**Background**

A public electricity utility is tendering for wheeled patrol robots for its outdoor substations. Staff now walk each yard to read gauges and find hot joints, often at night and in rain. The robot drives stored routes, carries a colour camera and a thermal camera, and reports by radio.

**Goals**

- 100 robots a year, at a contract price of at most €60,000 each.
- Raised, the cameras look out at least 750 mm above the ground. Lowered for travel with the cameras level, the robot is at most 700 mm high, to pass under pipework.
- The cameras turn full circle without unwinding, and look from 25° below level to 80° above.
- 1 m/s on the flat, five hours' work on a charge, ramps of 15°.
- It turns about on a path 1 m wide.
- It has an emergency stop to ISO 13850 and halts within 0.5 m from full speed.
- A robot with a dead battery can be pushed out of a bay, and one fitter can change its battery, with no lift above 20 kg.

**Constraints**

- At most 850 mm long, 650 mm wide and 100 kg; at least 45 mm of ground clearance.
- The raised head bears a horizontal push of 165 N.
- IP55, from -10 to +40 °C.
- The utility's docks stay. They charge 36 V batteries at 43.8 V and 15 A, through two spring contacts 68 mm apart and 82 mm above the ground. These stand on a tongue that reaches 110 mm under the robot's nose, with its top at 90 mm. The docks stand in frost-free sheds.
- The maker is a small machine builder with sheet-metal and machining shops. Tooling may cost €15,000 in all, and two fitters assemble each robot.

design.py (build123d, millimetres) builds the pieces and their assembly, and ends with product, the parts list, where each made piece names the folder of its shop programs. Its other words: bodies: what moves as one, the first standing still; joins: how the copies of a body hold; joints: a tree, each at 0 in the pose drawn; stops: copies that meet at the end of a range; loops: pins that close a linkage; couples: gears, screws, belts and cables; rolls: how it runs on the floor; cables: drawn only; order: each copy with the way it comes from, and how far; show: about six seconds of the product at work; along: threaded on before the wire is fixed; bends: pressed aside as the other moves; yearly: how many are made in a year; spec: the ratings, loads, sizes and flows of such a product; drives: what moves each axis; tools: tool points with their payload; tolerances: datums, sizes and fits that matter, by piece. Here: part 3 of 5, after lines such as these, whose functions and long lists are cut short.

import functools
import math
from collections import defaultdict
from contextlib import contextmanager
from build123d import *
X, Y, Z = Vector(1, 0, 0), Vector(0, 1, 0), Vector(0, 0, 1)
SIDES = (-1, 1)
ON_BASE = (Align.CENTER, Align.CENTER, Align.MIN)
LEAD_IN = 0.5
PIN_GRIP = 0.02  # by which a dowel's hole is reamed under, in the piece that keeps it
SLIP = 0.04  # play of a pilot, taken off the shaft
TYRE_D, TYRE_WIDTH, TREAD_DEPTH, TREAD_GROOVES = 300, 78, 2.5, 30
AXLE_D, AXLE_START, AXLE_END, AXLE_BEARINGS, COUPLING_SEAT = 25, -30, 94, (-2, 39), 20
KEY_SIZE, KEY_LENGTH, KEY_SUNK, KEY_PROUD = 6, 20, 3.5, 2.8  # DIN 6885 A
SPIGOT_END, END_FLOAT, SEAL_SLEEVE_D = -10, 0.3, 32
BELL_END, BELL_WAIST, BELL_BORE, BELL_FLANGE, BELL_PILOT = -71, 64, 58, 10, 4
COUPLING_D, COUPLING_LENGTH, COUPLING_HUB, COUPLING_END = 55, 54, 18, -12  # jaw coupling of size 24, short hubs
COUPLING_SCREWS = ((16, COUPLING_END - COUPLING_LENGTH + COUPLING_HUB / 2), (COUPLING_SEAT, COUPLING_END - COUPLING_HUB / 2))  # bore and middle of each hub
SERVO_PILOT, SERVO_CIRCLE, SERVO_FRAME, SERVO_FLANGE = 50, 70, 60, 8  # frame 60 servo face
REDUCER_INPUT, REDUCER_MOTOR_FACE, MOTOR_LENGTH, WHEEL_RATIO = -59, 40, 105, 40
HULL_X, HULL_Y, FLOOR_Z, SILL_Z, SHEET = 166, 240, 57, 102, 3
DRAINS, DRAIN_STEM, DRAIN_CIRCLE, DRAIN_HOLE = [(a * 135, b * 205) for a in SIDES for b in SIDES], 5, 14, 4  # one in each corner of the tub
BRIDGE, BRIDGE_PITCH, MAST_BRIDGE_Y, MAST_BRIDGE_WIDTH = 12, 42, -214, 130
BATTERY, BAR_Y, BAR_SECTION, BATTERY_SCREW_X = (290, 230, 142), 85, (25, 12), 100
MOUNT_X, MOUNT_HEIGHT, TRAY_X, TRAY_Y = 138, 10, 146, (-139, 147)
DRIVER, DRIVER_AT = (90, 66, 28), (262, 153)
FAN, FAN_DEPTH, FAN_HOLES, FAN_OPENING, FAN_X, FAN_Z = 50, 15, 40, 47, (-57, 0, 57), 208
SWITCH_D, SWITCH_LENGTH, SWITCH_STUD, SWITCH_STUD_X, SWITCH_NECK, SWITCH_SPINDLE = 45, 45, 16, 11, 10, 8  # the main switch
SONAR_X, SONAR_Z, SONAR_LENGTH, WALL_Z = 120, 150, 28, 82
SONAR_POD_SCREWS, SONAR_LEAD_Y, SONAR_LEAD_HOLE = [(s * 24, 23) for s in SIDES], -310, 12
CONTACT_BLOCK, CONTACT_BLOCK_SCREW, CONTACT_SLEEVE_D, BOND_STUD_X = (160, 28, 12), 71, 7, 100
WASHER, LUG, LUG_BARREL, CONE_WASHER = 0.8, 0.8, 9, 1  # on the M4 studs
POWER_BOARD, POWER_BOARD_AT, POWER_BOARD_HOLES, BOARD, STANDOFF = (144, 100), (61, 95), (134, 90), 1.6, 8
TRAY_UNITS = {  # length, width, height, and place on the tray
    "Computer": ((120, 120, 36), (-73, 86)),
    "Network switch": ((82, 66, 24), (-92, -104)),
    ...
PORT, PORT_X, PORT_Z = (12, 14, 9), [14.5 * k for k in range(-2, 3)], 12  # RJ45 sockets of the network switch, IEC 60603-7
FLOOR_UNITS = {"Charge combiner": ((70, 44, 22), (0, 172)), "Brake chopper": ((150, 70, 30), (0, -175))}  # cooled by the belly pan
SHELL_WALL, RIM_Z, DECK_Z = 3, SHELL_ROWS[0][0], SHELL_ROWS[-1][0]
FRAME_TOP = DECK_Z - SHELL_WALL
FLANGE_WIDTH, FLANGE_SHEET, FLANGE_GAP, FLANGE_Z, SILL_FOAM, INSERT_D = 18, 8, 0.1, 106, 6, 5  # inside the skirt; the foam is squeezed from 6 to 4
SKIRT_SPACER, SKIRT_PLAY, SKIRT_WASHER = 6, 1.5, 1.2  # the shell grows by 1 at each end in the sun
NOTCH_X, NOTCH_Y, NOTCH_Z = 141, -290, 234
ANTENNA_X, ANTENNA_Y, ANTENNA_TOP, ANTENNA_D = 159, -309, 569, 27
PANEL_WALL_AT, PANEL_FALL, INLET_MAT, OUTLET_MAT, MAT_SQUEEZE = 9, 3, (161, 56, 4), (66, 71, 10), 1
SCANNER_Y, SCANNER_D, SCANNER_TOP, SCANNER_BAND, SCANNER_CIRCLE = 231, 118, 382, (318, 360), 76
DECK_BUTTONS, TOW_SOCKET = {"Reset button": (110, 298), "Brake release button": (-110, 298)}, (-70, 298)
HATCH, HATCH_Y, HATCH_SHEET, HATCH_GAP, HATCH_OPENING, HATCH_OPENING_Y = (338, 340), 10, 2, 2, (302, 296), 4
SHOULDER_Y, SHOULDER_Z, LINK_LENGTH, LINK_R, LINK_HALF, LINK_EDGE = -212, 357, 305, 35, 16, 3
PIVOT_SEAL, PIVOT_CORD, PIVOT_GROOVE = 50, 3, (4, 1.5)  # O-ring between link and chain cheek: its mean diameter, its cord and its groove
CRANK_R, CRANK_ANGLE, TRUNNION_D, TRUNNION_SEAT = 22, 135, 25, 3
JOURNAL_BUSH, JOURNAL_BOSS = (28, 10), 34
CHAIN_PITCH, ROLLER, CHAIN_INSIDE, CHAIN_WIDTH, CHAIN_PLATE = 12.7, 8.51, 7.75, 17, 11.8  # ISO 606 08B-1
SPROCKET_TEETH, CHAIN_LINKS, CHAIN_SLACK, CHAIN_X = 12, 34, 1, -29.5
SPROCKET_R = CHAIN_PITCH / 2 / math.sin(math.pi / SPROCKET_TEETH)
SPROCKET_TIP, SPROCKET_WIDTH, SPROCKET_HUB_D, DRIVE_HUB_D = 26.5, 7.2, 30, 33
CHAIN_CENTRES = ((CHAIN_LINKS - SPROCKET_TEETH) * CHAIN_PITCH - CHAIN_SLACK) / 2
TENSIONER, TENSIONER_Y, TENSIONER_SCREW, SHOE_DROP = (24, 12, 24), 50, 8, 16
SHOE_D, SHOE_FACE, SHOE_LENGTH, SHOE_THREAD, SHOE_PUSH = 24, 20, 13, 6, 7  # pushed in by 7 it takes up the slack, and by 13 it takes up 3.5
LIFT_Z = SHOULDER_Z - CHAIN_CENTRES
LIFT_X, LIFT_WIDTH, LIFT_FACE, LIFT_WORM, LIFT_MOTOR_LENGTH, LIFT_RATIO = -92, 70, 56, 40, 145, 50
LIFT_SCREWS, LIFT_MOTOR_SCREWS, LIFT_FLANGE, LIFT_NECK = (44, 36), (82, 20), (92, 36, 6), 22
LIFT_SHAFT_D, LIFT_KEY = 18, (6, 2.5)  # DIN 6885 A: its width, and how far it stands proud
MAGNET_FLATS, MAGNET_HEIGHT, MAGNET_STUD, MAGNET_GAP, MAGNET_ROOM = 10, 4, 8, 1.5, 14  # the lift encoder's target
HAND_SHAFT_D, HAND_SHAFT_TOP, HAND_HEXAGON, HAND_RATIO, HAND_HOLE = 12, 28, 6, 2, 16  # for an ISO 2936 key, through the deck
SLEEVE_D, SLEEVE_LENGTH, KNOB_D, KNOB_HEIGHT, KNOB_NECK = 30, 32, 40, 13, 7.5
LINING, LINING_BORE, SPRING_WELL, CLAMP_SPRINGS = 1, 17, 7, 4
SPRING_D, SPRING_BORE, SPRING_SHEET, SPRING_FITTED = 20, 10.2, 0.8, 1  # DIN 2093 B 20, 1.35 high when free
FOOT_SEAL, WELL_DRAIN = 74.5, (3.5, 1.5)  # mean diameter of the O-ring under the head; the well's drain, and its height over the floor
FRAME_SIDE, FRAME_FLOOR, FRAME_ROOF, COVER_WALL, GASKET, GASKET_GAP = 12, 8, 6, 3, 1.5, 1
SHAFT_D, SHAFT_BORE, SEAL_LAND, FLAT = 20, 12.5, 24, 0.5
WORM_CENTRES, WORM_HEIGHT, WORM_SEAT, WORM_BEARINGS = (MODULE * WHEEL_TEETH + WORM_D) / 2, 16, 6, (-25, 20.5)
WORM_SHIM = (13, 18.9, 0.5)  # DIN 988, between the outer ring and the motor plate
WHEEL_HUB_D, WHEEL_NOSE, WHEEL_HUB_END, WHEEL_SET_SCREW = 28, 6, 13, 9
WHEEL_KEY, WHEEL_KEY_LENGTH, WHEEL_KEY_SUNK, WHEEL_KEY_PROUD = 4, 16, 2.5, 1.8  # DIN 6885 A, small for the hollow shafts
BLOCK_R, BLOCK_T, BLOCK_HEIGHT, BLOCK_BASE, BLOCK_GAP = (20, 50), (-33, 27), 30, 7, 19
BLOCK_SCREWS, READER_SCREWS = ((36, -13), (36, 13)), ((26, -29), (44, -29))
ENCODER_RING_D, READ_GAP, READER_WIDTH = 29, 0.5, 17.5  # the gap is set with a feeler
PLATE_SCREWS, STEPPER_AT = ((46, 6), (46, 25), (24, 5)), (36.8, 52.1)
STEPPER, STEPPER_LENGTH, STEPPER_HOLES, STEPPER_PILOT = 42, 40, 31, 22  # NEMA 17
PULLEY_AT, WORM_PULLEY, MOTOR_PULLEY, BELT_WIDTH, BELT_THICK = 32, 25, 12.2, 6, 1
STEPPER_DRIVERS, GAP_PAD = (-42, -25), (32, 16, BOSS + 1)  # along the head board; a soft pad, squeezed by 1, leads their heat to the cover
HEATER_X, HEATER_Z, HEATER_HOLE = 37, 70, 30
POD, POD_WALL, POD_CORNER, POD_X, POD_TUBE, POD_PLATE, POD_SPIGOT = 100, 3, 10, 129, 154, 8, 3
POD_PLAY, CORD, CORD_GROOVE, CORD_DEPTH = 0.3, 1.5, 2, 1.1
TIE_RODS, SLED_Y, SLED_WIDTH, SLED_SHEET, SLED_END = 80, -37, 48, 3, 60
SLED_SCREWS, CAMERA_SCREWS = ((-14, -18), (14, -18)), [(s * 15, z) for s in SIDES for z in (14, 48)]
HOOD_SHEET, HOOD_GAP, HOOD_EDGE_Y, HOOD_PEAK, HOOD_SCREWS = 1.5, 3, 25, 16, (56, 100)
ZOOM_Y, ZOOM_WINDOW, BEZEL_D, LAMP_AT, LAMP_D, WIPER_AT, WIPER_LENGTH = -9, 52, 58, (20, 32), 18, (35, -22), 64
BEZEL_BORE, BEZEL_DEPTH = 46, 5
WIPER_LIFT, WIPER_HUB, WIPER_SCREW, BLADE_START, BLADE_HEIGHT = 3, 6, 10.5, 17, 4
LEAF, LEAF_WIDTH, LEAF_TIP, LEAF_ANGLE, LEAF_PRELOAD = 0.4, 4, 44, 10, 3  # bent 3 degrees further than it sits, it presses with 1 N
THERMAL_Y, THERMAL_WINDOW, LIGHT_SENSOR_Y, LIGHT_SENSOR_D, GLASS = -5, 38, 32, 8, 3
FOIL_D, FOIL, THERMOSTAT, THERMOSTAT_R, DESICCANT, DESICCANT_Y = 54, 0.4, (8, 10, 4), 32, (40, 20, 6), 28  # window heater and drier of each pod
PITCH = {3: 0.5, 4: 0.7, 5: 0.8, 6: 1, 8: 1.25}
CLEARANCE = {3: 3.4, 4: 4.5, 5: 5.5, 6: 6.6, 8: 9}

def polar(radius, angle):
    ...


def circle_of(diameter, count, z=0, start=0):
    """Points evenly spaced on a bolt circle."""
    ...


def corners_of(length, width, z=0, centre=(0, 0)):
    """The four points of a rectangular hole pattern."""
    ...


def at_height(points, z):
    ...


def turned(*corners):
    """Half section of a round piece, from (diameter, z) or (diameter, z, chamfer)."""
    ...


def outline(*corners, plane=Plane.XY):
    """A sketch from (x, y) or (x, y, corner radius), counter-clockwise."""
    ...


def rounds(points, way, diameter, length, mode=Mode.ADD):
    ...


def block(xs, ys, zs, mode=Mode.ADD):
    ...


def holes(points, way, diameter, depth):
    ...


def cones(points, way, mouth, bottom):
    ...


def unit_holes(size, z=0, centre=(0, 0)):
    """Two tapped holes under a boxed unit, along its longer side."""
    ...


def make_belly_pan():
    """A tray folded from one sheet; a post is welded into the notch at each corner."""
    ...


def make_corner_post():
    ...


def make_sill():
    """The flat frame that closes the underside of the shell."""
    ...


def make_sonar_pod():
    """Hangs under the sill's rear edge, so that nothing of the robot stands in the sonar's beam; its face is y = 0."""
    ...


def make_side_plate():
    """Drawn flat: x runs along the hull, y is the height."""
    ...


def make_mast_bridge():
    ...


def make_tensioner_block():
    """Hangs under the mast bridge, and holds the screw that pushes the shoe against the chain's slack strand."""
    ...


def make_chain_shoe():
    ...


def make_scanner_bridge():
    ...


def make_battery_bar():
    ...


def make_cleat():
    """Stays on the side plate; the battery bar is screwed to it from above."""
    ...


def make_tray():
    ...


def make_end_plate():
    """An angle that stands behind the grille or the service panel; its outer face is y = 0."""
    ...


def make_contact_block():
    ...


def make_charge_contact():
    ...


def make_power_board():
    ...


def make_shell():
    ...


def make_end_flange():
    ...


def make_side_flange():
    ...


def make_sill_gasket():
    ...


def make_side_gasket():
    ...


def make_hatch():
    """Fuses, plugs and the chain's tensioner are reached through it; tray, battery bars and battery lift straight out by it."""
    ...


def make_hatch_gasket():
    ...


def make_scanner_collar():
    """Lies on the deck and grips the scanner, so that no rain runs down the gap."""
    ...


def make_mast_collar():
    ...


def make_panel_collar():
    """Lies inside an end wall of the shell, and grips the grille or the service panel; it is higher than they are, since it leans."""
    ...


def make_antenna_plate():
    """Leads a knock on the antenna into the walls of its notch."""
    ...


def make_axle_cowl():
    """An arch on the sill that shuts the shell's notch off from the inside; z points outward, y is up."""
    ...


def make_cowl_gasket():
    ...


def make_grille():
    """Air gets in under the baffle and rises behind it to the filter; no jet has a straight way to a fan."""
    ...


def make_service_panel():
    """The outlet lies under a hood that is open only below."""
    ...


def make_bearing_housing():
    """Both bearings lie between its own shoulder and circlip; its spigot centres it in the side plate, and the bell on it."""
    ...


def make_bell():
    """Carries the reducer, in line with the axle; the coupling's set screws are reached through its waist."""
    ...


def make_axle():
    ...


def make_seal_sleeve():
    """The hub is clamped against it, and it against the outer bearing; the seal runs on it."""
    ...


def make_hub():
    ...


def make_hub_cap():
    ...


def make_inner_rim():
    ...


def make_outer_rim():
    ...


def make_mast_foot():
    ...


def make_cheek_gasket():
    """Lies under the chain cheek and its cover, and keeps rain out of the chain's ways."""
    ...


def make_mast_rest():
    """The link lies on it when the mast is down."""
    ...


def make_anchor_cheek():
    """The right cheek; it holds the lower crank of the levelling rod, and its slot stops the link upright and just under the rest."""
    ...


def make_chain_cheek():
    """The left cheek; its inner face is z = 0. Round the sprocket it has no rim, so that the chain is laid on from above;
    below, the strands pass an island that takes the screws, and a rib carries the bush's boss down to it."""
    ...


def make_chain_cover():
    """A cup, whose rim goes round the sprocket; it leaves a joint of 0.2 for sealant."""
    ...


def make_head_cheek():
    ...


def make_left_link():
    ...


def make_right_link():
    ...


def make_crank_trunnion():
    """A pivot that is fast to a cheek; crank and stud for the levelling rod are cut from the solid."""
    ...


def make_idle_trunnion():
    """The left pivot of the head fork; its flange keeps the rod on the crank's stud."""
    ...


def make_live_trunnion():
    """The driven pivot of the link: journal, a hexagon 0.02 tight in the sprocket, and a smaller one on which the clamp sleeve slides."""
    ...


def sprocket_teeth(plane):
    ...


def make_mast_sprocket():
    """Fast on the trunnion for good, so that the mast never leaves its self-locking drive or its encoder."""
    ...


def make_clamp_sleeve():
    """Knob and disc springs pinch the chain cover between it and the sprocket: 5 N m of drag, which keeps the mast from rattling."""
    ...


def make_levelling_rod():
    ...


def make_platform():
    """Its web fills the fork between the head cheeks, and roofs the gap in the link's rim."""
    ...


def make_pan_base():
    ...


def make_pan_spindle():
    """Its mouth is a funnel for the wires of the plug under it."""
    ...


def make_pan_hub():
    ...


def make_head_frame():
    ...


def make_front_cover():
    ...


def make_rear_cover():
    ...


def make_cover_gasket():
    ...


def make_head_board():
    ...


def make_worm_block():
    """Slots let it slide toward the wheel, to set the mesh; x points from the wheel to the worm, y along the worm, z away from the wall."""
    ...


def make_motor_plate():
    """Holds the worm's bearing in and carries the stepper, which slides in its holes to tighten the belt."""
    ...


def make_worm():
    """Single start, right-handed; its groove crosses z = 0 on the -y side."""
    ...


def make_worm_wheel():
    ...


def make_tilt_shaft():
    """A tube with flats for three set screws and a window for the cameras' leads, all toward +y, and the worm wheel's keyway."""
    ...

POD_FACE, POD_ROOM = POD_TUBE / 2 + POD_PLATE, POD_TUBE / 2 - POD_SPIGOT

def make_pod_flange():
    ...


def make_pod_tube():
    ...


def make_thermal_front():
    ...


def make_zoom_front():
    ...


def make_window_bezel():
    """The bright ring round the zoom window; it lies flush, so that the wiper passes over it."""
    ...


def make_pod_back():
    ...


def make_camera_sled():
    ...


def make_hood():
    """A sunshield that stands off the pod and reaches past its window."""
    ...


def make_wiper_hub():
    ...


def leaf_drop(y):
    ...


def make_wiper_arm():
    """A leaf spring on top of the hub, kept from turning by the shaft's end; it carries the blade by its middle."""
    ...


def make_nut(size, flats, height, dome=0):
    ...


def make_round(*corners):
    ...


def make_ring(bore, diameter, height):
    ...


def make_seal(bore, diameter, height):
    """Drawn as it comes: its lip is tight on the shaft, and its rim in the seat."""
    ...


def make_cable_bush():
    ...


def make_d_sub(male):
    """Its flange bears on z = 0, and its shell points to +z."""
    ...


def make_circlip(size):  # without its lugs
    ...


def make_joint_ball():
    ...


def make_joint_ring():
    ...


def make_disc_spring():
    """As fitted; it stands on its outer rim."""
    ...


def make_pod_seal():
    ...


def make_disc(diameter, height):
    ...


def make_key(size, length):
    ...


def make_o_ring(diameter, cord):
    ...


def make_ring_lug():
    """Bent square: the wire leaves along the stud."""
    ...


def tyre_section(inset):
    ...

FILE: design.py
def make_tyre():
    """A road tread: slanted grooves run from beside the crown out over each shoulder."""
    with BuildPart() as tyre:
        revolve(tyre_section(0), Axis.Z)
        for s in SIDES:
            with BuildPart(mode=Mode.PRIVATE) as groove:
                with BuildSketch(Plane.YZ.offset(TYRE_D / 2 - 24)):
                    Polygon((-22, s * 4), (-18, s * 4), (4, s * 18), (20, s * 42), (16, s * 42), (0, s * 19), align=None)
                extrude(amount=30, dir=X)
                revolve(tyre_section(TREAD_DEPTH), Axis.Z, mode=Mode.SUBTRACT)
            with PolarLocations(0, TREAD_GROOVES, start_angle=s * 90 / TREAD_GROOVES):
                add(groove.part, mode=Mode.SUBTRACT)
    return tyre.part


def make_reducer_case():
    """Right-angle planetary: the output face is z = 0, the motor sits on +y."""
    half = SERVO_FRAME / 2
    with BuildPart() as case:
        block((-half, half), (-half, half), (-SERVO_FLANGE, 0))
        rounds([(0, 0, 0)], -Z, SERVO_FRAME, half - REDUCER_INPUT)
        rounds([(0, 0, 0)], Z, SERVO_PILOT - SLIP, 3)
        block((-19, 19), (0, REDUCER_MOTOR_FACE), (REDUCER_INPUT - 27, REDUCER_INPUT + 27))
        block((-half, half), (REDUCER_MOTOR_FACE - SERVO_FLANGE, REDUCER_MOTOR_FACE), (REDUCER_INPUT - half, REDUCER_INPUT + half))
        holes([(0, 0, 3)], -Z, 16.1, 12 - REDUCER_INPUT)
        holes([(0, 0, -11.9)], -Z, 40.2, 20.2)
        holes([(0, REDUCER_MOTOR_FACE, REDUCER_INPUT)], -Y, SERVO_PILOT, 3.5)
        holes([(0, REDUCER_MOTOR_FACE, REDUCER_INPUT)], -Y, 24.1, REDUCER_MOTOR_FACE - 8.2)
        holes(circle_of(SERVO_CIRCLE, 4, start=45), -Z, CLEARANCE[5], SERVO_FLANGE)
        holes(MOTOR_SCREWS, -Y, 5, SERVO_FLANGE)
    return case.part


MOTOR_SCREWS = [(x, REDUCER_MOTOR_FACE, REDUCER_INPUT + z) for x, z, _ in circle_of(SERVO_CIRCLE, 4, start=45)]


def make_keyed_shaft(diameter, start, end, span, key=(5, 2)):
    """An output shaft with its key, so wide and so proud, which lies toward +x over the span given."""
    width, proud = key
    with BuildPart() as shaft:
        revolve(turned((0, start), (diameter, start), (diameter, end, LEAD_IN), (0, end)), Axis.Z)
        block((0, diameter / 2 + proud), (-width / 2, width / 2), span)
    return shaft.part


def make_reducer_output():
    with BuildPart() as output:
        add(make_keyed_shaft(16, REDUCER_INPUT - 8, 28, (8, 26)))
        rounds([(0, 0, -12)], -Z, 40, 20)  # planet carrier
    return output.part


def make_servo_case():
    """The mounting face is z = 0; the shaft points to +z."""
    half = SERVO_FRAME / 2
    with BuildPart() as case:
        block((-half, half), (-half, half), (-SERVO_FLANGE, 0))
        with BuildSketch():
            Rectangle(SERVO_FRAME, SERVO_FRAME)
            chamfer(vertices(), 17.5)
        extrude(amount=-MOTOR_LENGTH + 22)
        rounds([(0, 0, 0)], -Z, SERVO_FRAME - 4, MOTOR_LENGTH)
        rounds([(0, 0, 0)], Z, SERVO_PILOT - SLIP, 3)
        for s in SIDES:  # power and encoder sockets
            block((s * half, s * (half + 6)), (-10, 10), (-62, -44))
        holes([(0, 0, 3)], -Z, 14.1, 80)
        holes([(0, 0, -17.9)], -Z, 30.6, 42.2)
        holes(circle_of(SERVO_CIRCLE, 4, start=45), -Z, CLEARANCE[5], SERVO_FLANGE)
    return case.part


def make_coupling():
    start, end, spider = COUPLING_END - COUPLING_LENGTH, COUPLING_END, COUPLING_D - 2
    near, far = start + COUPLING_HUB, end - COUPLING_HUB
    with BuildPart() as coupling:
        revolve(turned((16, start, LEAD_IN), (COUPLING_D, start, 1), (COUPLING_D, near), (spider, near), (spider, far), (COUPLING_D, far), (COUPLING_D, end, 1),
                       (COUPLING_SEAT, end, LEAD_IN), (COUPLING_SEAT, AXLE_START), (0, AXLE_START), (0, BELL_END + 28), (16, BELL_END + 28)), Axis.Z)
        block((0, 10.3), (-2.5, 2.5), (start, BELL_END + 28), Mode.SUBTRACT)
        block((0, COUPLING_SEAT / 2 + KEY_PROUD), (-KEY_SIZE / 2, KEY_SIZE / 2), (AXLE_START, end), Mode.SUBTRACT)
        holes([(0, 0, z) for _, z in COUPLING_SCREWS], -Y, 5, COUPLING_D / 2)
    return coupling.part


LIFT_TOP = FRAME_TOP - BRIDGE - LIFT_Z
LIFT_ENCODER_HOLES = [(-LIFT_WIDTH / 2, s * 24, 12) for s in SIDES]


def make_lift_case():
    """Worm reducer: the output runs along x, the worm along y above it."""
    half, (length, height, thickness) = LIFT_WIDTH / 2, LIFT_FLANGE
    with BuildPart() as case:
        rounds([(-half, 0, 0)], X, 72, LIFT_WIDTH)
        block((-half, half), (-50, 50), (18, LIFT_TOP))
        block((-length / 2, length / 2), (-LIFT_FACE, thickness - LIFT_FACE), (LIFT_WORM - height / 2, LIFT_WORM + height / 2))
        holes([(-half, 0, 0)], X, LIFT_SHAFT_D + 0.1, LIFT_WIDTH)
        holes([(0, -LIFT_FACE, LIFT_WORM)], Y, 16.1, LIFT_FACE + 40)
        holes([(0, 10.1, LIFT_WORM)], -Y, 20.1, 20.2)
        holes([(-7.2, 0, 0)], X, 63.2, 14.4)
        holes(corners_of(*LIFT_SCREWS, LIFT_TOP), -Z, 6, 13)
        holes([(x, -LIFT_FACE, z) for x, z, _ in corners_of(*LIFT_MOTOR_SCREWS, centre=(0, LIFT_WORM))], Y, CLEARANCE[4], thickness)
        holes(LIFT_ENCODER_HOLES, X, 3, 8)
    return case.part


def make_lift_output():
    sprocket = CHAIN_X - LIFT_X
    with BuildPart() as output:
        add(make_keyed_shaft(LIFT_SHAFT_D, -LIFT_WIDTH / 2, sprocket + 10, (sprocket - 10, sprocket + 9), LIFT_KEY))
        Cylinder(31.5, 14)
        Torus(LIFT_WORM, 10.1, mode=Mode.SUBTRACT)  # the wheel's throat
        holes([(0, 0, -LIFT_WIDTH / 2)], Z, 6, MAGNET_STUD + 4)  # its tapped centre hole
    return output.part


def make_lift_motor_case():
    """Its flange is z = 0; behind a bevel stage the motor lies along +x, across the tail and clear of the hatch. The hand shaft stands up, along -y."""
    length, height, thickness = LIFT_FLANGE
    with BuildPart() as case:
        block((-length / 2, length / 2), (-height / 2, height / 2), (-thickness, 0))
        rounds([(0, 0, 0)], -Z, height - 2, LIFT_NECK)
        rounds([(-20, 0, -LIFT_NECK)], X, 40, LIFT_MOTOR_LENGTH + 14)
        rounds([(0, 0, -LIFT_NECK)], X, 16, LIFT_MOTOR_LENGTH)  # socket
        rounds([(0, 0, -LIFT_NECK)], -Y, 20, HAND_SHAFT_TOP - 2)
        holes([(0, 0, 0)], -Z, 10.1, 32)
        holes([(0, 0, -LIFT_NECK)], -Y, HAND_SHAFT_D + 0.1, HAND_SHAFT_TOP)
        holes([(0, -5.4, -LIFT_NECK)], -Y, 16.2, 6.2)
        holes(corners_of(*LIFT_MOTOR_SCREWS), -Z, 4, 7)
    return case.part


def make_hand_shaft():
    """A second pinion of the bevel stage, with a socket for a hexagon key."""
    with BuildPart() as shaft:
        revolve(turned((0, 5.5), (16, 5.5), (16, 11.5), (HAND_SHAFT_D, 11.5), (HAND_SHAFT_D, HAND_SHAFT_TOP, LEAD_IN), (0, HAND_SHAFT_TOP)), Axis.Z)
        with BuildSketch(Plane.XY.offset(HAND_SHAFT_TOP)):
            RegularPolygon(HAND_HEXAGON / 2, 6, major_radius=False)
        extrude(amount=-8, mode=Mode.SUBTRACT)
    return shaft.part


def make_lift_encoder():
    with BuildPart() as encoder:
        with BuildSketch():
            with Locations((0, 12)):
                SlotCenterToCenter(48, 10)
        extrude(amount=3)
        rounds([(0, 0, 0)], Z, 34, 3)
        rounds([(0, 4, 0)], Z, 26, 14)
        holes([(0, 0, 0)], Z, LIFT_SHAFT_D + 1, 1)
        holes([(0, 0, 0)], Z, MAGNET_ROOM, MAGNET_HEIGHT + MAGNET_GAP)
        holes([(y, z, 0) for _, y, z in LIFT_ENCODER_HOLES], Z, CLEARANCE[3], 3)
    return encoder.part


def make_shaft_magnet():
    """Its stud centres it on the shaft, and its head holds the magnet off the steel."""
    with BuildPart() as magnet:
        with BuildSketch():
            RegularPolygon(MAGNET_FLATS / 2, 6, major_radius=False)
        extrude(amount=MAGNET_HEIGHT)
        rounds([(0, 0, 0)], -Z, 6, MAGNET_STUD)
    return magnet.part


def make_drive_sprocket():
    with BuildPart() as sprocket:
        extrude(sprocket_teeth(Plane.XY.offset(-SPROCKET_WIDTH / 2)), amount=SPROCKET_WIDTH)
        Cylinder(DRIVE_HUB_D / 2, 20)
        holes([(0, 0, -10)], Z, LIFT_SHAFT_D, 20)
        block((0, LIFT_SHAFT_D / 2 + LIFT_KEY[1] + 0.3), (-LIFT_KEY[0] / 2, LIFT_KEY[0] / 2), (-10, 10), Mode.SUBTRACT)
        holes([SPROCKET_SCREW], -X, 4, 5)
    return sprocket.part


SPROCKET_SCREW = (DRIVE_HUB_D / 2, 0, -6.8)


def make_chain():  # its links are drawn as one band
    """Its plates straddle the sprockets' teeth, and the shoe bends its slack strand."""
    axles, shoe = [(0, 0), (0, -CHAIN_CENTRES)], FRAME_TOP - BRIDGE - SHOE_DROP - SHOULDER_Z
    with BuildPart() as chain:
        with BuildSketch():
            for r, mode in ((SPROCKET_R + CHAIN_PLATE / 2, Mode.ADD), (SPROCKET_R - CHAIN_PLATE / 2, Mode.SUBTRACT)):
                Polygon((-r, 0), (-r, -CHAIN_CENTRES), (r, -CHAIN_CENTRES), *[(r - SHOE_PUSH, shoe + s * SHOE_FACE / 2) for s in SIDES], (r, 0), align=None, mode=mode)
                with Locations(*axles):
                    Circle(r, mode=mode)
        extrude(amount=CHAIN_WIDTH / 2, both=True)
        with Locations(*axles):
            Cylinder(SPROCKET_TIP, CHAIN_INSIDE, mode=Mode.SUBTRACT)
    return chain.part


def make_knob():
    top = KNOB_NECK + KNOB_HEIGHT
    with BuildPart() as knob:
        revolve(turned((0, 0), (SPRING_D, 0), (SPRING_D, KNOB_NECK), (KNOB_D, KNOB_NECK, 2), (KNOB_D, top, 3), (0, top)), Axis.Z)
        holes(circle_of(KNOB_D + 8, 7), Z, 12, top)
        rounds([(0, 0, 0)], -Z, 8, 30)
    return knob.part


def make_boxed_unit(size):
    """A cased unit with two tapped holes below and a keyed socket on top."""
    with BuildPart() as unit:
        with BuildSketch():
            RectangleRounded(*size[:2], 3)
        extrude(amount=size[2])
        block((-size[0] / 2 + 6, size[0] / 2 - 6), (-5, 5), (size[2], size[2] + SOCKET))
        holes(unit_holes(size), Z, 4, 8)
    return unit.part


def make_network_switch(size):
    """Five RJ45 sockets in its +y face; the socket on top takes its supply."""
    width, depth, height = PORT
    with BuildPart() as switch:
        add(make_boxed_unit(size))
        with Locations(*[(x, (size[1] - depth) / 2, PORT_Z) for x in PORT_X]):
            Box(width, depth, height, mode=Mode.SUBTRACT)
    return switch.part


SOCKET = 4
BATTERY_SCREWS = corners_of(2 * BATTERY_SCREW_X, 2 * BAR_Y, BATTERY[2])


def make_battery():
    with BuildPart() as battery:
        with BuildSketch():
            RectangleRounded(*BATTERY[:2], 8)
        extrude(amount=BATTERY[2])
        block((-32, 32), (0, BATTERY[1] / 2 + 8), (BATTERY[2] - 16, BATTERY[2] - 2))  # keyed sockets for load, charger and CAN
        with BuildSketch(Plane.XY.offset(BATTERY[2])):  # two handles, folded flat
            with GridLocations(170, 0, 2, 1):
                RectangleRounded(56, 120, 14)
                RectangleRounded(40, 104, 6, mode=Mode.SUBTRACT)
        extrude(amount=8)
        holes(BATTERY_SCREWS, -Z, 6, 12)
    return battery.part


def make_fan():
    with BuildPart() as fan:
        with BuildSketch():
            RectangleRounded(FAN, FAN, 4)
            Circle(FAN / 2 - 2, mode=Mode.SUBTRACT)
            Circle(11)
            with PolarLocations(17, 7):
                Rectangle(16, 4, rotation=25)
        extrude(amount=FAN_DEPTH)
        holes(corners_of(FAN_HOLES, FAN_HOLES), Z, 3, FAN_DEPTH)
    return fan.part


def make_mat(size):
    with BuildPart() as mat:
        Box(*size, align=ON_BASE)
    return mat.part


def make_speaker():
    with BuildPart() as speaker:
        with BuildSketch():
            RectangleRounded(FAN, FAN, 4)
        extrude(amount=6)
        rounds([(0, 0, 0)], Z, 34, FAN_DEPTH)
        cones([(0, 0, 0)], Z, 42, 30)
        holes(corners_of(FAN_HOLES, FAN_HOLES), Z, 3, 6)
    return speaker.part


def make_main_switch():
    """Its body bears on the back of the panel, z = 0, and has two M8 studs; its handle is screwed on after its nut."""
    with BuildPart() as switch:
        revolve(turned((0, -SWITCH_LENGTH), (SWITCH_D, -SWITCH_LENGTH, 2), (SWITCH_D, 0, 1), (22, 0), (22, SWITCH_NECK, LEAD_IN), (0, SWITCH_NECK)), Axis.Z)
        rounds([(s * SWITCH_STUD_X, 0, -SWITCH_LENGTH) for s in SIDES], -Z, 8, SWITCH_STUD)
        with Locations((0, 0, SWITCH_NECK)):
            Box(SWITCH_SPINDLE, SWITCH_SPINDLE, 4, align=ON_BASE)
        holes([(0, 0, SWITCH_NECK + 4)], -Z, 4, 9)
    return switch.part


def make_switch_handle():
    with BuildPart() as handle:
        with BuildSketch():
            Circle(9)
            SlotOverall(40, 9, rotation=90)
        extrude(amount=8)
        Box(SWITCH_SPINDLE + 0.1, SWITCH_SPINDLE + 0.1, 3, align=ON_BASE, mode=Mode.SUBTRACT)
        holes([(0, 0, 0)], Z, CLEARANCE[4], 8)
        holes([(0, 0, 8)], -Z, 8, 2.5)
    return handle.part


def make_scanner():
    low, high, top = (z - FRAME_TOP for z in (*SCANNER_BAND, SCANNER_TOP))
    with BuildPart() as scanner:
        revolve(turned((0, -8), (16, -8), (16, 0), (SCANNER_D, 0), (SCANNER_D, low), (SCANNER_D - 8, low), (SCANNER_D - 8, high),
                       (SCANNER_D, high), (SCANNER_D, top, 3), (0, top)), Axis.Z)
        holes(circle_of(SCANNER_CIRCLE, 4, start=45), Z, 5, 10)
    return scanner.part


def make_antenna():
    top = ANTENNA_TOP - NOTCH_Z
    with BuildPart() as antenna:
        revolve(turned((10, 9), (17, 9, 1), (17, 29), (23, 29, 1), (23, 41), (ANTENNA_D, 43), (ANTENNA_D, top, 3), (0, top), (0, 22), (10, 22)), Axis.Z)
        add(Pos(0, 0, 11) * make_nut(16, 18, 16))  # the plug's coupling nut
    return antenna.part


def make_antenna_socket():
    with BuildPart() as bulkhead:
        revolve(turned((0, -16), (16, -16), (16, 0), (19, 0), (19, 1), (10, 1), (10, 21), (0, 21)), Axis.Z)
        add(Pos(0, 0, 1) * make_nut(9, 19, 3))
    return bulkhead.part


def make_stepper_case():
    with BuildPart() as case:
        with BuildSketch():
            Rectangle(STEPPER, STEPPER)
            chamfer(vertices(), 4)
        extrude(amount=-STEPPER_LENGTH)
        rounds([(0, 0, 0)], Z, STEPPER_PILOT, 2)
        holes([(0, 0, 2)], -Z, 5.1, STEPPER_LENGTH - 4)
        holes(corners_of(STEPPER_HOLES, STEPPER_HOLES), -Z, 3, 6)
    return case.part


def make_pulley(bore, diameter):  # pulleys and belt are drawn without their teeth
    flange, face = diameter + 3, BELT_WIDTH + 2
    with BuildPart() as pulley:
        revolve(turned((bore, 0), (flange, 0), (flange, 0.8), (diameter, 0.8), (diameter, face - 0.8), (flange, face - 0.8), (flange, face), (14, face), (14, 14), (bore, 14)), Axis.Z)
        holes([(0, 0, PULLEY_SCREW)], Y, 3, 7)
    return pulley.part


PULLEY_SCREW = BELT_WIDTH + 5


def make_belt():
    """Runs from the worm's pulley, at the origin, to the stepper's."""
    span = math.dist((WORM_CENTRES, WORM_HEIGHT), STEPPER_AT)
    angle = math.degrees(math.acos((WORM_PULLEY - MOTOR_PULLEY) / 2 / span))
    with BuildPart() as belt:
        for grow, mode in ((BELT_THICK, Mode.ADD), (0, Mode.SUBTRACT)):
            (ax, ay), (bx, by) = polar(WORM_PULLEY / 2 + grow, angle), polar(MOTOR_PULLEY / 2 + grow, angle)
            with BuildSketch():
                with BuildLine():
                    ThreePointArc((ax, ay), (-WORM_PULLEY / 2 - grow, 0), (ax, -ay))
                    ThreePointArc((span + bx, by), (span + MOTOR_PULLEY / 2 + grow, 0), (span + bx, -by))
                    for s in SIDES:
                        Line((ax, s * ay), (span + bx, s * by))
                make_face()
            extrude(amount=BELT_WIDTH, mode=mode)
    return belt.part


def make_read_head():
    face = -ENCODER_RING_D / 2 - READ_GAP
    with BuildPart() as head:
        block((-6, BLOCK_R[1] - 2), (face - READER_WIDTH, face), (0, 4))
        holes(at_height(READER_SCREWS, 0), Z, CLEARANCE[3], 4)
    return head.part


def make_heater():
    with BuildPart() as heater:
        block((-18, 18), (-HEATER_HOLE - 6, HEATER_HOLE + 6), (0, 3))
        block((-18, 18), (-18, 18), (3, 16))
        holes([(0, 0, 16)], -Z, 32, 8)
        holes([(0, s * HEATER_HOLE, 0) for s in SIDES], Z, CLEARANCE[3], 3)
    return heater.part


def make_window_heater():
    """A foil ring round the window's opening, with its thermostat on a tab toward +y."""
    with BuildPart() as heater:
        with BuildSketch():
            Circle(FOIL_D / 2)
            Rectangle(THERMOSTAT[0], THERMOSTAT_R, align=(Align.CENTER, Align.MIN))
            Circle(BEZEL_BORE / 2, mode=Mode.SUBTRACT)
        extrude(amount=FOIL)
        with Locations((0, THERMOSTAT_R)):
            Box(*THERMOSTAT, align=ON_BASE)
    return heater.part


def make_lamp():
    """A reflector with a lens in its middle."""
    face = POD_PLATE + POD_SPIGOT
    return make_round((0, 0), (LAMP_D, 0, 0.3), (LAMP_D, face, 0.3), (LAMP_D - 2, face), (7, face - 2.5), (7, face - 0.5, 1), (0, face - 0.5))


CAMERA_HOLES = [(x, SLED_Y, z) for x, z in CAMERA_SCREWS]


def make_camera(height, lens, back, top):
    """A camera core on the sled, with its lens just behind the window's opening."""
    with BuildPart() as camera:
        block((-22.5, 22.5), (SLED_Y, top), (back, 56))
        rounds([(0, height, 56)], Z, lens, POD_ROOM - 57)
        block((-10, 10), (height - 5, height + 5), (back - SOCKET, back))
        holes([(0, height, POD_ROOM - 1)], -Z, lens - 8, 2)
        holes(CAMERA_HOLES, Y, 3, 6)
    return camera.part


def make_wiper_motor():
    with BuildPart() as motor:
        rounds([(0, 0, 0)], -Z, 20, 44)
        rounds([(0, 0, 0)], Z, 8, POD_PLATE + POD_SPIGOT)
        holes([(0, 0, POD_PLATE + POD_SPIGOT)], -Z, 4.1, 30)
    return motor.part


def make_wiper_blade():
    """A rubber lip on a spine, drawn 0.1 into the glass, with a saddle for the arm's tip."""
    saddle = (BLADE_START + WIPER_LENGTH - LEAF_TIP, LEAF_TIP)
    with BuildPart() as blade:
        extrude(outline((-0.3, -0.1), (0.3, -0.1), (0.5, 2), (2, 2.5), (2, BLADE_HEIGHT), (-2, BLADE_HEIGHT), (-2, 2.5), (-0.5, 2), plane=Plane.XZ.offset(-BLADE_START)),
                amount=BLADE_START - WIPER_LENGTH)
        extrude(outline(*[(y, BLADE_HEIGHT - 1) for y in saddle], *[(y, WIPER_LIFT + WIPER_HUB - leaf_drop(y)) for y in saddle[::-1]], plane=Plane.YZ), amount=2, both=True)
    return blade.part


# The pieces: how each is drawn, and what it is

ALU, SHEET_ALU, STAINLESS, ALLOY = "aluminium 6061-T6", "aluminium 5052-H32", "stainless steel 303", "alloy steel 42CrMo4"  # the last as quenched and tempered bar
CHROME_STEEL = "stainless steel 420"  # quenched and tempered bar, 600 MPa at yield
A2 = "stainless steel 304"  # screws and nuts are A2-70
FOAM = "foam"  # closed-cell EPDM sponge, squeezed by a third
YELLOW, BLACK, GREY, PALE = "#f2a11c paint", "#1d1e21 paint", "#b4bec2 paint", "#c9cdcd plastic"
MAKERS, PIECES = {}, {}


def made(name, maker, material, finish):
    MAKERS[name], PIECES[name] = maker, {"folder": name.lower().replace(" ", "_"), "material": material, "finish": finish}


def bought(name, maker, sold_as, finish=None, grams=None, material=None, threads=None):
    extras = {"finish": finish, "grams": grams, "material": material, "threads": threads}
    MAKERS[name], PIECES[name] = maker, {"bought": sold_as, **{k: v for k, v in extras.items() if v}}


def threads(points, way, size, depth, male=False, pitch=None):
    return [{"male": male, "d": size, "pitch": pitch or PITCH[size], "from": list(p), "to": list(Vector(p) + way * depth)} for p in points]


def axial(start, end, size, male=False, pitch=None):
    return threads([(0, 0, start)], Z, size, end - start, male, pitch)


made("Belly pan", make_belly_pan, SHEET_ALU, BLACK)
made("Corner post", make_corner_post, ALU, BLACK)
made("Sill", make_sill, SHEET_ALU, BLACK)
made("Sonar pod", make_sonar_pod, "PA12", "black plastic")
made("Side plate", make_side_plate, SHEET_ALU, BLACK)
made("Sill gasket", make_sill_gasket, FOAM, "black rubber")
made("Mast bridge", make_mast_bridge, ALU, "aluminium")
made("Tensioner block", make_tensioner_block, ALU, "aluminium")
made("Chain shoe", make_chain_shoe, "acetal (POM)", "white plastic")
made("Scanner bridge", make_scanner_bridge, ALU, "aluminium")
made("Battery bar", make_battery_bar, ALU, "aluminium")
made("Cleat", make_cleat, ALU, "aluminium")
made("Tray", make_tray, SHEET_ALU, "aluminium")
made("End plate", make_end_plate, SHEET_ALU, BLACK)
made("Contact block", make_contact_block, "phenolic laminate", "black plastic")
made("Charge contact", make_charge_contact, "copper", "nickel")
made("Power board", make_power_board, "FR4", "green plastic")
made("Shell", make_shell, "ASA", YELLOW)
made("Hatch", make_hatch, SHEET_ALU, YELLOW)
made("Hatch gasket", make_hatch_gasket, FOAM, "black rubber")
made("Scanner collar", make_scanner_collar, "rubber EPDM", "black rubber")
made("Mast collar", make_mast_collar, "rubber EPDM", "black rubber")
made("Panel collar", make_panel_collar, "rubber EPDM", "black rubber")
made("Antenna plate", make_antenna_plate, SHEET_ALU, "aluminium")
made("Axle cowl", make_axle_cowl, "PA12", "black plastic")
made("Cowl gasket", make_cowl_gasket, FOAM, "black rubber")
made("Grille", make_grille, "PA12", BLACK)
made("Service panel", make_service_panel, "PA12", BLACK)
made("Bearing housing", make_bearing_housing, ALU, BLACK)
made("Bell", make_bell, ALU, "aluminium")
made("Axle", make_axle, ALLOY, "nickel")
made("Seal sleeve", make_seal_sleeve, STAINLESS, "stainless steel")
made("Hub", make_hub, "aluminium 7075-T6", BLACK)
made("Hub cap", make_hub_cap, ALU, "#55575a paint")
made("Inner rim", make_inner_rim, SHEET_ALU, BLACK)
made("Outer rim", make_outer_rim, SHEET_ALU, "#3a3c3f paint")
made("Mast foot", make_mast_foot, ALU, BLACK)
made("Cheek gasket", make_cheek_gasket, FOAM, "black rubber")
made("Mast rest", make_mast_rest, "rubber EPDM", "black rubber")
made("Anchor cheek", make_anchor_cheek, ALU, BLACK)
made("Chain cheek", make_chain_cheek, ALU, BLACK)
made("Chain cover", make_chain_cover, ALU, BLACK)
made("Head cheek", make_head_cheek, ALU, BLACK)
made("Left link", make_left_link, ALU, YELLOW)
made("Right link", make_right_link, ALU, YELLOW)
made("Crank trunnion", make_crank_trunnion, CHROME_STEEL, "stainless steel")
made("Idle trunnion", make_idle_trunnion, STAINLESS, "stainless steel")
made("Live trunnion", make_live_trunnion, STAINLESS, "stainless steel")
made("Mast sprocket", make_mast_sprocket, "steel C45", "blackened steel")
made("Clamp sleeve", make_clamp_sleeve, "steel C45", "blackened steel")
made("Levelling rod", make_levelling_rod, "stainless steel 304", "stainless steel")
made("Platform", make_platform, ALU, BLACK)
made("Pan base", make_pan_base, ALU, GREY)
made("Pan spindle", make_pan_spindle, STAINLESS, "stainless steel")
made("Pan hub", make_pan_hub, ALU, "aluminium")
made("Head frame", make_head_frame, ALU, GREY)
made("Front cover", make_front_cover, ALU, GREY)
made("Rear cover", make_rear_cover, ALU, GREY)
made("Cover gasket", make_cover_gasket, FOAM, "#b4bec2 plastic")
made("Head board", make_head_board, "FR4", "green plastic")
made("Worm block", make_worm_block, ALU, "aluminium")
made("Motor plate", make_motor_plate, SHEET_ALU, "aluminium")
made("Worm", make_worm, ALLOY, "steel")
made("Tilt shaft", make_tilt_shaft, STAINLESS, "stainless steel")
made("Pod flange", make_pod_flange, ALU, BLACK)
made("Pod tube", make_pod_tube, "aluminium 6063-T6", GREY)
made("Thermal front", make_thermal_front, ALU, BLACK)
made("Zoom front", make_zoom_front, ALU, BLACK)
made("Window bezel", make_window_bezel, ALU, "aluminium")
made("Pod back", make_pod_back, ALU, GREY)

made("Camera sled", make_camera_sled, SHEET_ALU, "aluminium")
made("Hood", make_hood, SHEET_ALU, "#2b3138 paint")
made("Wiper hub", make_wiper_hub, ALU, "aluminium")
made("Wiper arm", make_wiper_arm, "stainless spring steel 301", "stainless steel")
made("End flange", make_end_flange, "ASA", "black plastic")
made("Side flange", make_side_flange, "ASA", "black plastic")
made("Side gasket", make_side_gasket, FOAM, "black rubber")
for front_plate in ("Thermal front", "Zoom front"):
    PIECES[front_plate]["threads"] = threads(corners_of(TIE_RODS, TIE_RODS, -POD_SPIGOT), Z, 4, 6.5)

part = functools.partial
SERVO = "brushless servo motor 36 V 250 W 3000 rpm 0.8 N m, frame 60, with encoder and spring brake of 0.6 N m"
REDUCER = "right-angle planetary reducer 40:1, frame 60, 40 N m"
LIFT_REDUCER = "worm reducer 50:1, centres 40, self-locking, 55 N m at 150 rpm in"
LIFT_MOTOR = "servo gear motor 36 V 100 W with encoder and spring brake of 0.1 N m, right-angle gearbox 20:1 with a 2:1 hand shaft"
STEPPER_MOTOR = "stepper motor NEMA 17, 24 V 1.2 A, 0.4 N m"
SLIP_RING = "capsule slip ring 12.4 mm, 18 ways of 2 A, with Ethernet"
WIPER_MOTOR = "wiper gear motor 12 V 2 W, 0.3 N m, with end switches and sealed M8 bush"
SCANNER = "laser scanner, 16 lines, 100 m, 12 V 9 W"
ROD_JOINT = "stainless spherical plain bearing GE 6, 6x14x6, with a preloaded PTFE liner and no play"
RING_ENCODER = "absolute magnetic ring encoder, 20 mm bore, 17 bit, 3.3 V"
bought("Tyre", make_tyre, "puncture-proof tyre 300 x 78", "black rubber", 1900, "rubber NR")
bought("Servo case", make_servo_case, SERVO, "black paint", 1150)
bought("Servo rotor", part(make_round, (0, -76), (14, -76), (14, -60), (30, -60), (30, -18), (14, -18), (14, 28, LEAD_IN), (0, 28)), SERVO, "steel", 290)
bought("Reducer case", make_reducer_case, REDUCER, "aluminium", 1350, threads=threads(MOTOR_SCREWS, -Y, 5, SERVO_FLANGE))
bought("Reducer input", part(make_round, (14, 4), (24, 4), (24, REDUCER_MOTOR_FACE - 8.5), (0, REDUCER_MOTOR_FACE - 8.5), (0, 28), (14, 28)), REDUCER, "steel", 80)
bought("Reducer output", make_reducer_output, REDUCER, "steel", 300)
bought("Coupling", make_coupling, "jaw coupling size 24, 55 x 54, keyed bores 16 and 20 with tapped holes, spider 98 Shore A, 60 N m rated and 120 peak", "aluminium", 290,
       threads=[t for bore, z in COUPLING_SCREWS for t in threads([(0, -COUPLING_D / 2, z)], Y, 5, (COUPLING_D - bore) / 2)])
bought("Key", part(make_key, KEY_SIZE, KEY_LENGTH), "parallel key DIN 6885 A 6x6x20", "steel", material="steel C45")
bought("Wheel key", part(make_key, WHEEL_KEY, WHEEL_KEY_LENGTH), "parallel key DIN 6885 A 4x4x16", "steel", material="steel C45")
bought("Axle seal", part(make_seal, SEAL_SLEEVE_D, 47, 7), "shaft seal 32x47x7 NBR", "black rubber", 12, "rubber NBR")
bought("Bore circlip", part(make_circlip, 52), "circlip DIN 472 52x2", "blackened steel", material="spring steel")
bought("Shaft circlip", part(make_circlip, 20), "circlip DIN 471 20x1.2", "blackened steel", material="spring steel")
for springy in ("Wiper arm", "Bore circlip", "Shaft circlip"):
    PIECES[springy]["flexible"] = True
bought("Head seal", part(make_seal, SEAL_LAND, 32, 4), "shaft seal 24x32x4 NBR", "black rubber", 3, "rubber NBR")
bought("Pod seal", make_pod_seal, "O-ring 115x1.5 EPDM", "black rubber", 1, "rubber EPDM")
bought("Pivot seal", part(make_o_ring, PIVOT_SEAL, PIVOT_CORD), "ORING 47x3", "black rubber", material="rubber EPDM")
bought("Foot seal", part(make_o_ring, FOOT_SEAL, CORD), "ORING 73x1.5", "black rubber", material="rubber EPDM")
bought("Drain valve", part(make_round, (0, -1.5), (24, -1.5, 1), (24, 0), (DRAIN_STEM, 0), (DRAIN_STEM, SHEET), (DRAIN_STEM + 1.4, SHEET), (3, SHEET + 3), (0, SHEET + 3)),
       "umbrella check valve 24 EPDM, for sheet of 3, opens at 1 mbar", "black rubber", 1, "rubber EPDM")
bought("Deck plug", part(make_round, (0, -SHELL_WALL - 1.5), (HAND_HOLE - 1, -SHELL_WALL - 1.5), (HAND_HOLE + 1.4, -SHELL_WALL), (HAND_HOLE + 0.2, -SHELL_WALL), (HAND_HOLE + 0.2, 0),
                         (22, 0), (22, 1.5, 1), (0, 1.5)), "blind grommet EPDM, IP67, for a hole of 16 in sheet of 3", "black rubber", 2, "rubber EPDM")
bought("Sealing ring", part(make_ring, 4.2, 8, GASKET_GAP), "aluminium sealing washer DIN 7603 A 4x8x1", "aluminium", 0.1)
bought("Lift case", make_lift_case, LIFT_REDUCER, "aluminium", 1500, threads=threads(corners_of(*LIFT_SCREWS, LIFT_TOP), -Z, 6, 13)
       + threads(LIFT_ENCODER_HOLES, X, 3, 8))
bought("Lift output", make_lift_output, LIFT_REDUCER, "steel", 460, threads=threads([(0, 0, -LIFT_WIDTH / 2)], Z, 6, MAGNET_STUD + 4))
bought("Lift worm", part(make_round, (10, 1), (16, 1), (16, LIFT_FACE - 10), (20, LIFT_FACE - 10), (20, LIFT_FACE + 10), (16, LIFT_FACE + 10), (16, LIFT_FACE + 39),
                         (0, LIFT_FACE + 39), (0, 20), (10, 20)), LIFT_REDUCER, "steel", 150)
bought("Lift motor case", make_lift_motor_case, LIFT_MOTOR, "black paint", 1150, threads=threads(corners_of(*LIFT_MOTOR_SCREWS), -Z, 4, 7))
bought("Lift motor shaft", part(make_round, (0, -31), (10, -31), (10, 20, LEAD_IN), (0, 20)), LIFT_MOTOR, "steel", 31)
bought("Lift hand shaft", make_hand_shaft, LIFT_MOTOR, "steel", 22)
bought("Lift encoder", make_lift_encoder, "absolute magnetic shaft encoder, 14 bit, 12 V, CAN", "black plastic", 40)
bought("Shaft magnet", make_shaft_magnet, "diametral magnet in an aluminium hexagon head with an M6 stud, for a gap of 0.5 to 3", "aluminium", 2, threads=axial(0, -MAGNET_STUD, 6, True))
bought("Drive sprocket", make_drive_sprocket, "sprocket 08B-1, 12 teeth, bore 18 with keyway and tapped hole", "steel", material="steel C45",
       threads=threads([SPROCKET_SCREW], -X, 4, 4.7))
bought("Chain", make_chain, "roller chain 08B-1, 33 links and a joining link", "blackened steel", 300)
bought("Journal bush", part(make_ring, TRUNNION_D, JOURNAL_BUSH[0] + PIN_GRIP, JOURNAL_BUSH[1]), "plain bush ISO 3547 25x28x10, bronze lined with PTFE", "bronze", 10)
bought("Joint ball", make_joint_ball, ROD_JOINT, "stainless steel", 2)
bought("Joint ring", make_joint_ring, ROD_JOINT, "stainless steel", 2)
bought("Friction lining", part(make_ring, LINING_BORE, SLEEVE_D, LINING), "friction washer 17x30x1", "#2a2623 plastic", 1)
bought("Disc spring", make_disc_spring, "disc spring DIN 2093 B 20, 20x10.2x0.8, stainless", "stainless steel", 1.5)
bought("Knob", make_knob, "star knob 40 with stainless boss and M8x30 stud, with a locking patch", "black plastic", 50, threads=axial(0, -30, 8, True))
bought("Cable bush", make_cable_bush, "slit cable grommet 12 EPDM, for two cables of 4", "black rubber", 1, "rubber EPDM")
bought("Edge grommet", part(make_round, (3, -SHEET - 1.5), (SONAR_LEAD_HOLE - 1, -SHEET - 1.5), (SONAR_LEAD_HOLE + 1.5, -SHEET), (SONAR_LEAD_HOLE + 1, -SHEET),
                            (SONAR_LEAD_HOLE + 1, 0), (16, 0), (16, 1.5, LEAD_IN), (3, 1.5)),
       "sealing grommet EPDM, IP67, for a cable of 3 and a hole of 12 in sheet of 3", "black rubber", 0.5, "rubber EPDM")
bought("Mast plug", part(make_d_sub, True), "D-sub DA-15 panel plug, IP67, crimp contacts of 5 A", "nickel", 9)
bought("Mast socket", part(make_d_sub, False), "D-sub DA-15 panel socket, IP67, crimp contacts of 5 A, on bushes that float by 0.4", "nickel", 9)
bought("Battery", make_battery, "LiFePO4 battery pack 36 V 50 Ah, IP67, with handles, thermistor, protection board on CAN, 60 A fuse and a charge port fused at 20 A", "#2a4f8f paint", 17000,
       threads=threads(BATTERY_SCREWS, -Z, 6, 12))
bought("Rubber mount", part(make_round, (0, -10), (4, -10), (4, 0), (15, 0), (15, MOUNT_HEIGHT), (4, MOUNT_HEIGHT), (4, 4), (0, 4)),
       "anti-vibration mount 15x10, M4 stud and M4 nut", "black rubber", 6, threads=axial(0, -10, 4, True) + axial(MOUNT_HEIGHT, 4, 4))
bought("Board pillar", part(make_round, (0, -5), (3, -5), (3, 0), (5.5, 0), (5.5, STANDOFF), (3, STANDOFF), (3, 2), (0, 2)),
       "brass pillar M3x8, male and female", "brass", 1.5, threads=axial(0, -5, 3, True) + axial(STANDOFF, 2, 3))
for unit, size, sold_as, finish, grams in (
    ("Wheel driver", DRIVER, "servo driver 36 V 10 A, 25 A peak, CAN, with quick stop, safe torque off, brake output and brake release input", "black paint", 280),
    ("Lift driver", None, "servo driver 36 V 5 A, 12 A peak, CAN, with quick stop, safe torque off and brake output", "black paint", 160),
    ("Computer", None, "fanless computer 12 V 25 W with CAN, RS-485, digital inputs and audio", "aluminium", 950),
    ("Network switch", None, "Ethernet switch, 5 ports, 12 V 3 W", "#31465e paint", 200),
    ("Inertial unit", None, "inertial measurement unit 5 V, USB", "#d9641e paint", 35),
    ("Radio", None, "radio 5.8 GHz 2x2, 12 V 6 W", "aluminium", 110),
    ("Safety relay", None, "safety relay 24 V, two channels, monitored reset and feedback loop, two instant contacts and four delayed by 1 s, 6 A", "#e3c21c plastic", 450),
    ("Contactor", None, "DC contactor 80 A with mirror contact and timed precharge resistor, coil 24 V with suppressor", "black plastic", 420),
    ("Converter 24 V", None, "DC converter 36 V to 24 V 5 A", "aluminium", 170),
    ("Converter 12 V", None, "DC converter 36 V to 12 V 8 A", "aluminium", 170),
    ("Charge combiner", None, "dual ideal-diode module 60 V 20 A, potted, with a fuse in each inlet", "aluminium", 130),
    ("Brake chopper", None, "shunt regulator 46 V, 800 W peak, potted, with a 200 W braking resistor and thermal cut-out", "aluminium", 520),
):
    size = size or {**TRAY_UNITS, **FLOOR_UNITS}[unit][0]
    bought(unit, part(make_network_switch if unit == "Network switch" else make_boxed_unit, size), sold_as, finish, grams, threads=threads(unit_holes(size), Z, 4, 8))
bought("Fan", make_fan, "fan 50x50x15, 12 V 1.5 W, IP55", "black plastic", 28, threads=threads(corners_of(FAN_HOLES, FAN_HOLES), Z, 3, FAN_DEPTH))
for piece, size in (("Inlet filter", INLET_MAT), ("Outlet filter", OUTLET_MAT)):
    bought(piece, part(make_mat, size), "water-repellent filter mat of open-cell foam, {} x {} x {}".format(*size), "black rubber", 2, "foam")
bought("Speaker", make_speaker, "waterproof speaker 50 mm, 8 ohm 3 W, with microphone", "black plastic", 45, threads=threads(corners_of(FAN_HOLES, FAN_HOLES), Z, 3, 6))
bought("Sonar", part(make_round, (0, -SONAR_LENGTH), (16, -SONAR_LENGTH), (16, 0), (20, 0), (20, 1.5, 0.5), (0, 1.5)), "ultrasonic sensor M16, 12 V, with sealing washer",
       "black plastic", 22, threads=axial(0, -SONAR_LENGTH, 16, True, 1))
bought("Main switch", make_main_switch, "battery disconnect switch 48 V 100 A, IP67", "black plastic", 150,
       threads=axial(SWITCH_NECK, 0, 22, True, 1.5) + axial(SWITCH_NECK + 4, SWITCH_NECK - 5, 4))
bought("Switch handle", make_switch_handle, "bar handle for a square spindle of 8", "red plastic", 4)
for inlet, sold_as in (("Charge socket", "charge socket 48 V 20 A, keyed, with cap"), ("Tow socket", "supply socket 24 V 5 A, IP67, two poles, keyed, with cap")):
    bought(inlet, part(make_round, (0, -30), (22, -30), (22, 0), (30, 0), (30, 10, 2), (0, 10)), sold_as, "black plastic", 40, threads=axial(0, -20, 22, True, 1.5))
bought("Stop button", part(make_round, (0, -36), (22, -36), (22, 0), (29, 0), (29, 8, 1), (20, 8), (20, 13), (33, 13, 1), (33, 22), (31.5, 22), (31.5, 23.5), (34, 23.5), (34, 30, 2.5), (0, 30)),
       "emergency stop button 22 mm, two NC contacts, 24 V 3 A", "#c0202a plastic", 50, threads=axial(0, -20, 22, True, 1.5))
for button, finish in zip(DECK_BUTTONS, ("#1f5fb0 plastic", "black plastic")):
    bought(button, part(make_round, (0, -32), (22, -32), (22, 0), (29, 0), (29, 3, 1), (18, 3), (18, 2), (0, 2)), "flush push button 22 mm, IP67, one NO contact, 24 V 3 A",
           finish, 30, threads=axial(0, -20, 22, True, 1.5))
bought("Panel nut M22", part(make_nut, 22, 27, 5), "lock nut M22x1.5", "black plastic", 3, threads=axial(0, 5, 22, pitch=1.5))
bought("Panel nut M16", part(make_nut, 16, 19, 4), "lock nut M16x1", "nickel", 4, threads=axial(0, 4, 16, pitch=1))
bought("Antenna socket", make_antenna_socket, "N-type bulkhead socket", "nickel", 35,
       threads=axial(0, -16, 16, True, 1) + axial(21, 9, 10, True, 1))
bought("Antenna", make_antenna, "glass-fibre omni antenna 5.8 GHz, N plug", PALE, 190, threads=axial(9, 22, 10, pitch=1))
bought("Scanner", make_scanner, SCANNER, "#9aa0a0 paint", 850, threads=threads(circle_of(SCANNER_CIRCLE, 4, start=45), Z, 5, 10))
bought("Scanner window", part(make_ring, SCANNER_D - 8, SCANNER_D - 1, SCANNER_BAND[1] - SCANNER_BAND[0]), SCANNER, "#14508c plastic", 60)
bought("Worm wheel", make_worm_wheel, "throated worm wheel CuSn12, module 1, 50 teeth, for a right-hand worm of 14, bore 20 H7 with keyway and tapped hole", "bronze",
       material="phosphor bronze", threads=threads([(-WHEEL_HUB_D / 2, 0, WHEEL_SET_SCREW)], X, 4, (WHEEL_HUB_D - SHAFT_D) / 2))
bought("Stepper case", make_stepper_case, STEPPER_MOTOR, "black paint", 270, threads=threads(corners_of(STEPPER_HOLES, STEPPER_HOLES), -Z, 3, 6))
bought("Stepper rotor", part(make_round, (0, -33), (5, -33), (5, 19, 0.3), (0, 19)), STEPPER_MOTOR, "steel", 8)
bought("Worm pulley", part(make_pulley, WORM_SEAT, WORM_PULLEY), "toothed pulley GT2, 40 teeth, bore 6", "aluminium", 13,
       threads=threads([(0, WORM_SEAT / 2, PULLEY_SCREW)], Y, 3, 4))
bought("Motor pulley", part(make_pulley, 5, MOTOR_PULLEY), "toothed pulley GT2, 20 teeth, bore 5", "aluminium", 5, threads=threads([(0, 2.5, PULLEY_SCREW)], Y, 3, 4.5))
bought("Belt", make_belt, "toothed belt GT2-134, 6 wide", "black rubber", 2, "rubber CR")
bought("Worm shim", part(make_ring, *WORM_SHIM), "shim ring DIN 988 13x19x0.5, picked or stacked to suit from 0.3 to 1", "steel", 0.6)
bought("Encoder ring", part(make_ring, SHAFT_D + 0.06, ENCODER_RING_D, 6), RING_ENCODER, "steel", 14)
bought("Read head", make_read_head, "read head for absolute magnetic ring, 17 bit, 3.3 V", "green plastic", 6)
bought("Slip ring stator", part(make_round, (6.1, -20), (12.4, -20), (12.4, 0), (18, 0), (18, 2), (6.1, 2), (6.1, -1.9), (9.1, -1.9), (9.1, -18.1), (6.1, -18.1)),
       SLIP_RING, "black plastic", 10)
bought("Slip ring rotor", part(make_round, (0, -20), (6, -20), (6, -18), (9, -18), (9, -2), (6, -2), (6, 4), (0, 4)), SLIP_RING, "brass", 4)
bought("Heater", make_heater, "PTC heater 24 V 15 W with fan, thermostat and thermal fuse", "black plastic", 45)
bought("Window heater", make_window_heater, "self-adhesive foil heater 46 x 54, 24 V 10 W, with thermostat and thermal fuse", "#c9781e plastic", 3)
bought("Gap pad", part(make_mat, GAP_PAD), "self-adhesive thermal gap pad of soft silicone, 3 W/m K, {} x {} x {}".format(*GAP_PAD), "grey rubber", 11, "silicone")
bought("Desiccant", part(make_mat, DESICCANT), "self-adhesive desiccant pad, 3 g of molecular sieve", "white plastic", 4)
bought("Zoom camera", part(make_camera, ZOOM_Y, 44, -40, 19), "zoom camera block 1080p 30x with Ethernet, 12 V 5 W", "black paint", 300, threads=threads(CAMERA_HOLES, Y, 3, 6))
bought("Thermal camera", part(make_camera, THERMAL_Y, 34, 2, 18), "thermal camera core 640 x 512 with Ethernet, 12 V 3 W", "black paint", 190, threads=threads(CAMERA_HOLES, Y, 3, 6))
bought("Zoom window", part(make_disc, ZOOM_WINDOW, GLASS), "coated glass window 52 x 3", "clear", material="glass")
bought("Thermal window", part(make_disc, THERMAL_WINDOW, GLASS), "germanium window 38 x 3", "chrome", 18)
bought("Lamp", make_lamp, "sealed LED lamp module 18 mm, 12 V 1 W", PALE, 6)
bought("Light sensor", part(make_disc, LIGHT_SENSOR_D, POD_PLATE + POD_SPIGOT), "sealed daylight sensor 8 mm, 3.3 V", PALE, 2)
bought("Wiper motor", make_wiper_motor, WIPER_MOTOR, "steel", 50, threads=axial(0, POD_PLATE + POD_SPIGOT, 8, True))
bought("Wiper shaft", part(make_round, (0, -18), (4, -18), (4, 21, 0.3), (0, 21)), WIPER_MOTOR, "steel", 4)
bought("Wiper blade", make_wiper_blade, "camera wiper blade 47 mm, with spine and saddle", "black rubber", 1, "rubber EPDM")
bought("Hood spacer", part(make_ring, 3.2, 7, HOOD_GAP), "nylon spacer 3.2x7x3", "black plastic", material="PA6")
bought("Hatch spacer", part(make_ring, 3.2, 8, HATCH_GAP), "aluminium spacer 3.2x8x2", "aluminium", 0.2)
bought("Skirt spacer", part(make_ring, 4.3, SKIRT_SPACER, FLANGE_Z - SILL_Z + SHEET), "stainless spacer 4.3x6x7", "stainless steel", material=A2)
bought("Wide washer M4", part(make_ring, 4.3, 15, SKIRT_WASHER), "wide washer DIN 522 4.3x15x1.2", "stainless steel", material=A2)
bought("Insert M4", part(make_round, (4, 0), (4, -FLANGE_SHEET), (INSERT_D, -FLANGE_SHEET), (INSERT_D, 0)), "INSERT M4x8")
bought("Contact sleeve", part(make_ring, 4.3, CONTACT_SLEEVE_D, CONTACT_BLOCK[2]), "nickel-plated brass spacer 4.3x7x12", "nickel", material="brass C360")
bought("Washer M4", part(make_ring, 4.3, 9, WASHER), "ISO7089 M4", "nickel", material="brass C260")
bought("Cone washer M4", part(make_ring, 4.3, 9, CONE_WASHER), "conical washer DIN 6796 M4, stainless, 1.3 high when free", "stainless steel", 0.4)  # drawn flat
bought("Ring lug", make_ring_lug, "tinned copper ring lug M4, bent square, for 2.5 mm2", "nickel", material="copper")
bought("Sealing washer M8", part(make_ring, 8.4, 16, 1), "bonded sealing washer M8, stainless steel with an EPDM lip", "stainless steel", 1)
bought("Sealing washer M5", part(make_ring, 5.3, 10, 1), "bonded sealing washer M5, stainless steel with an EPDM lip", "stainless steel", 0.4)
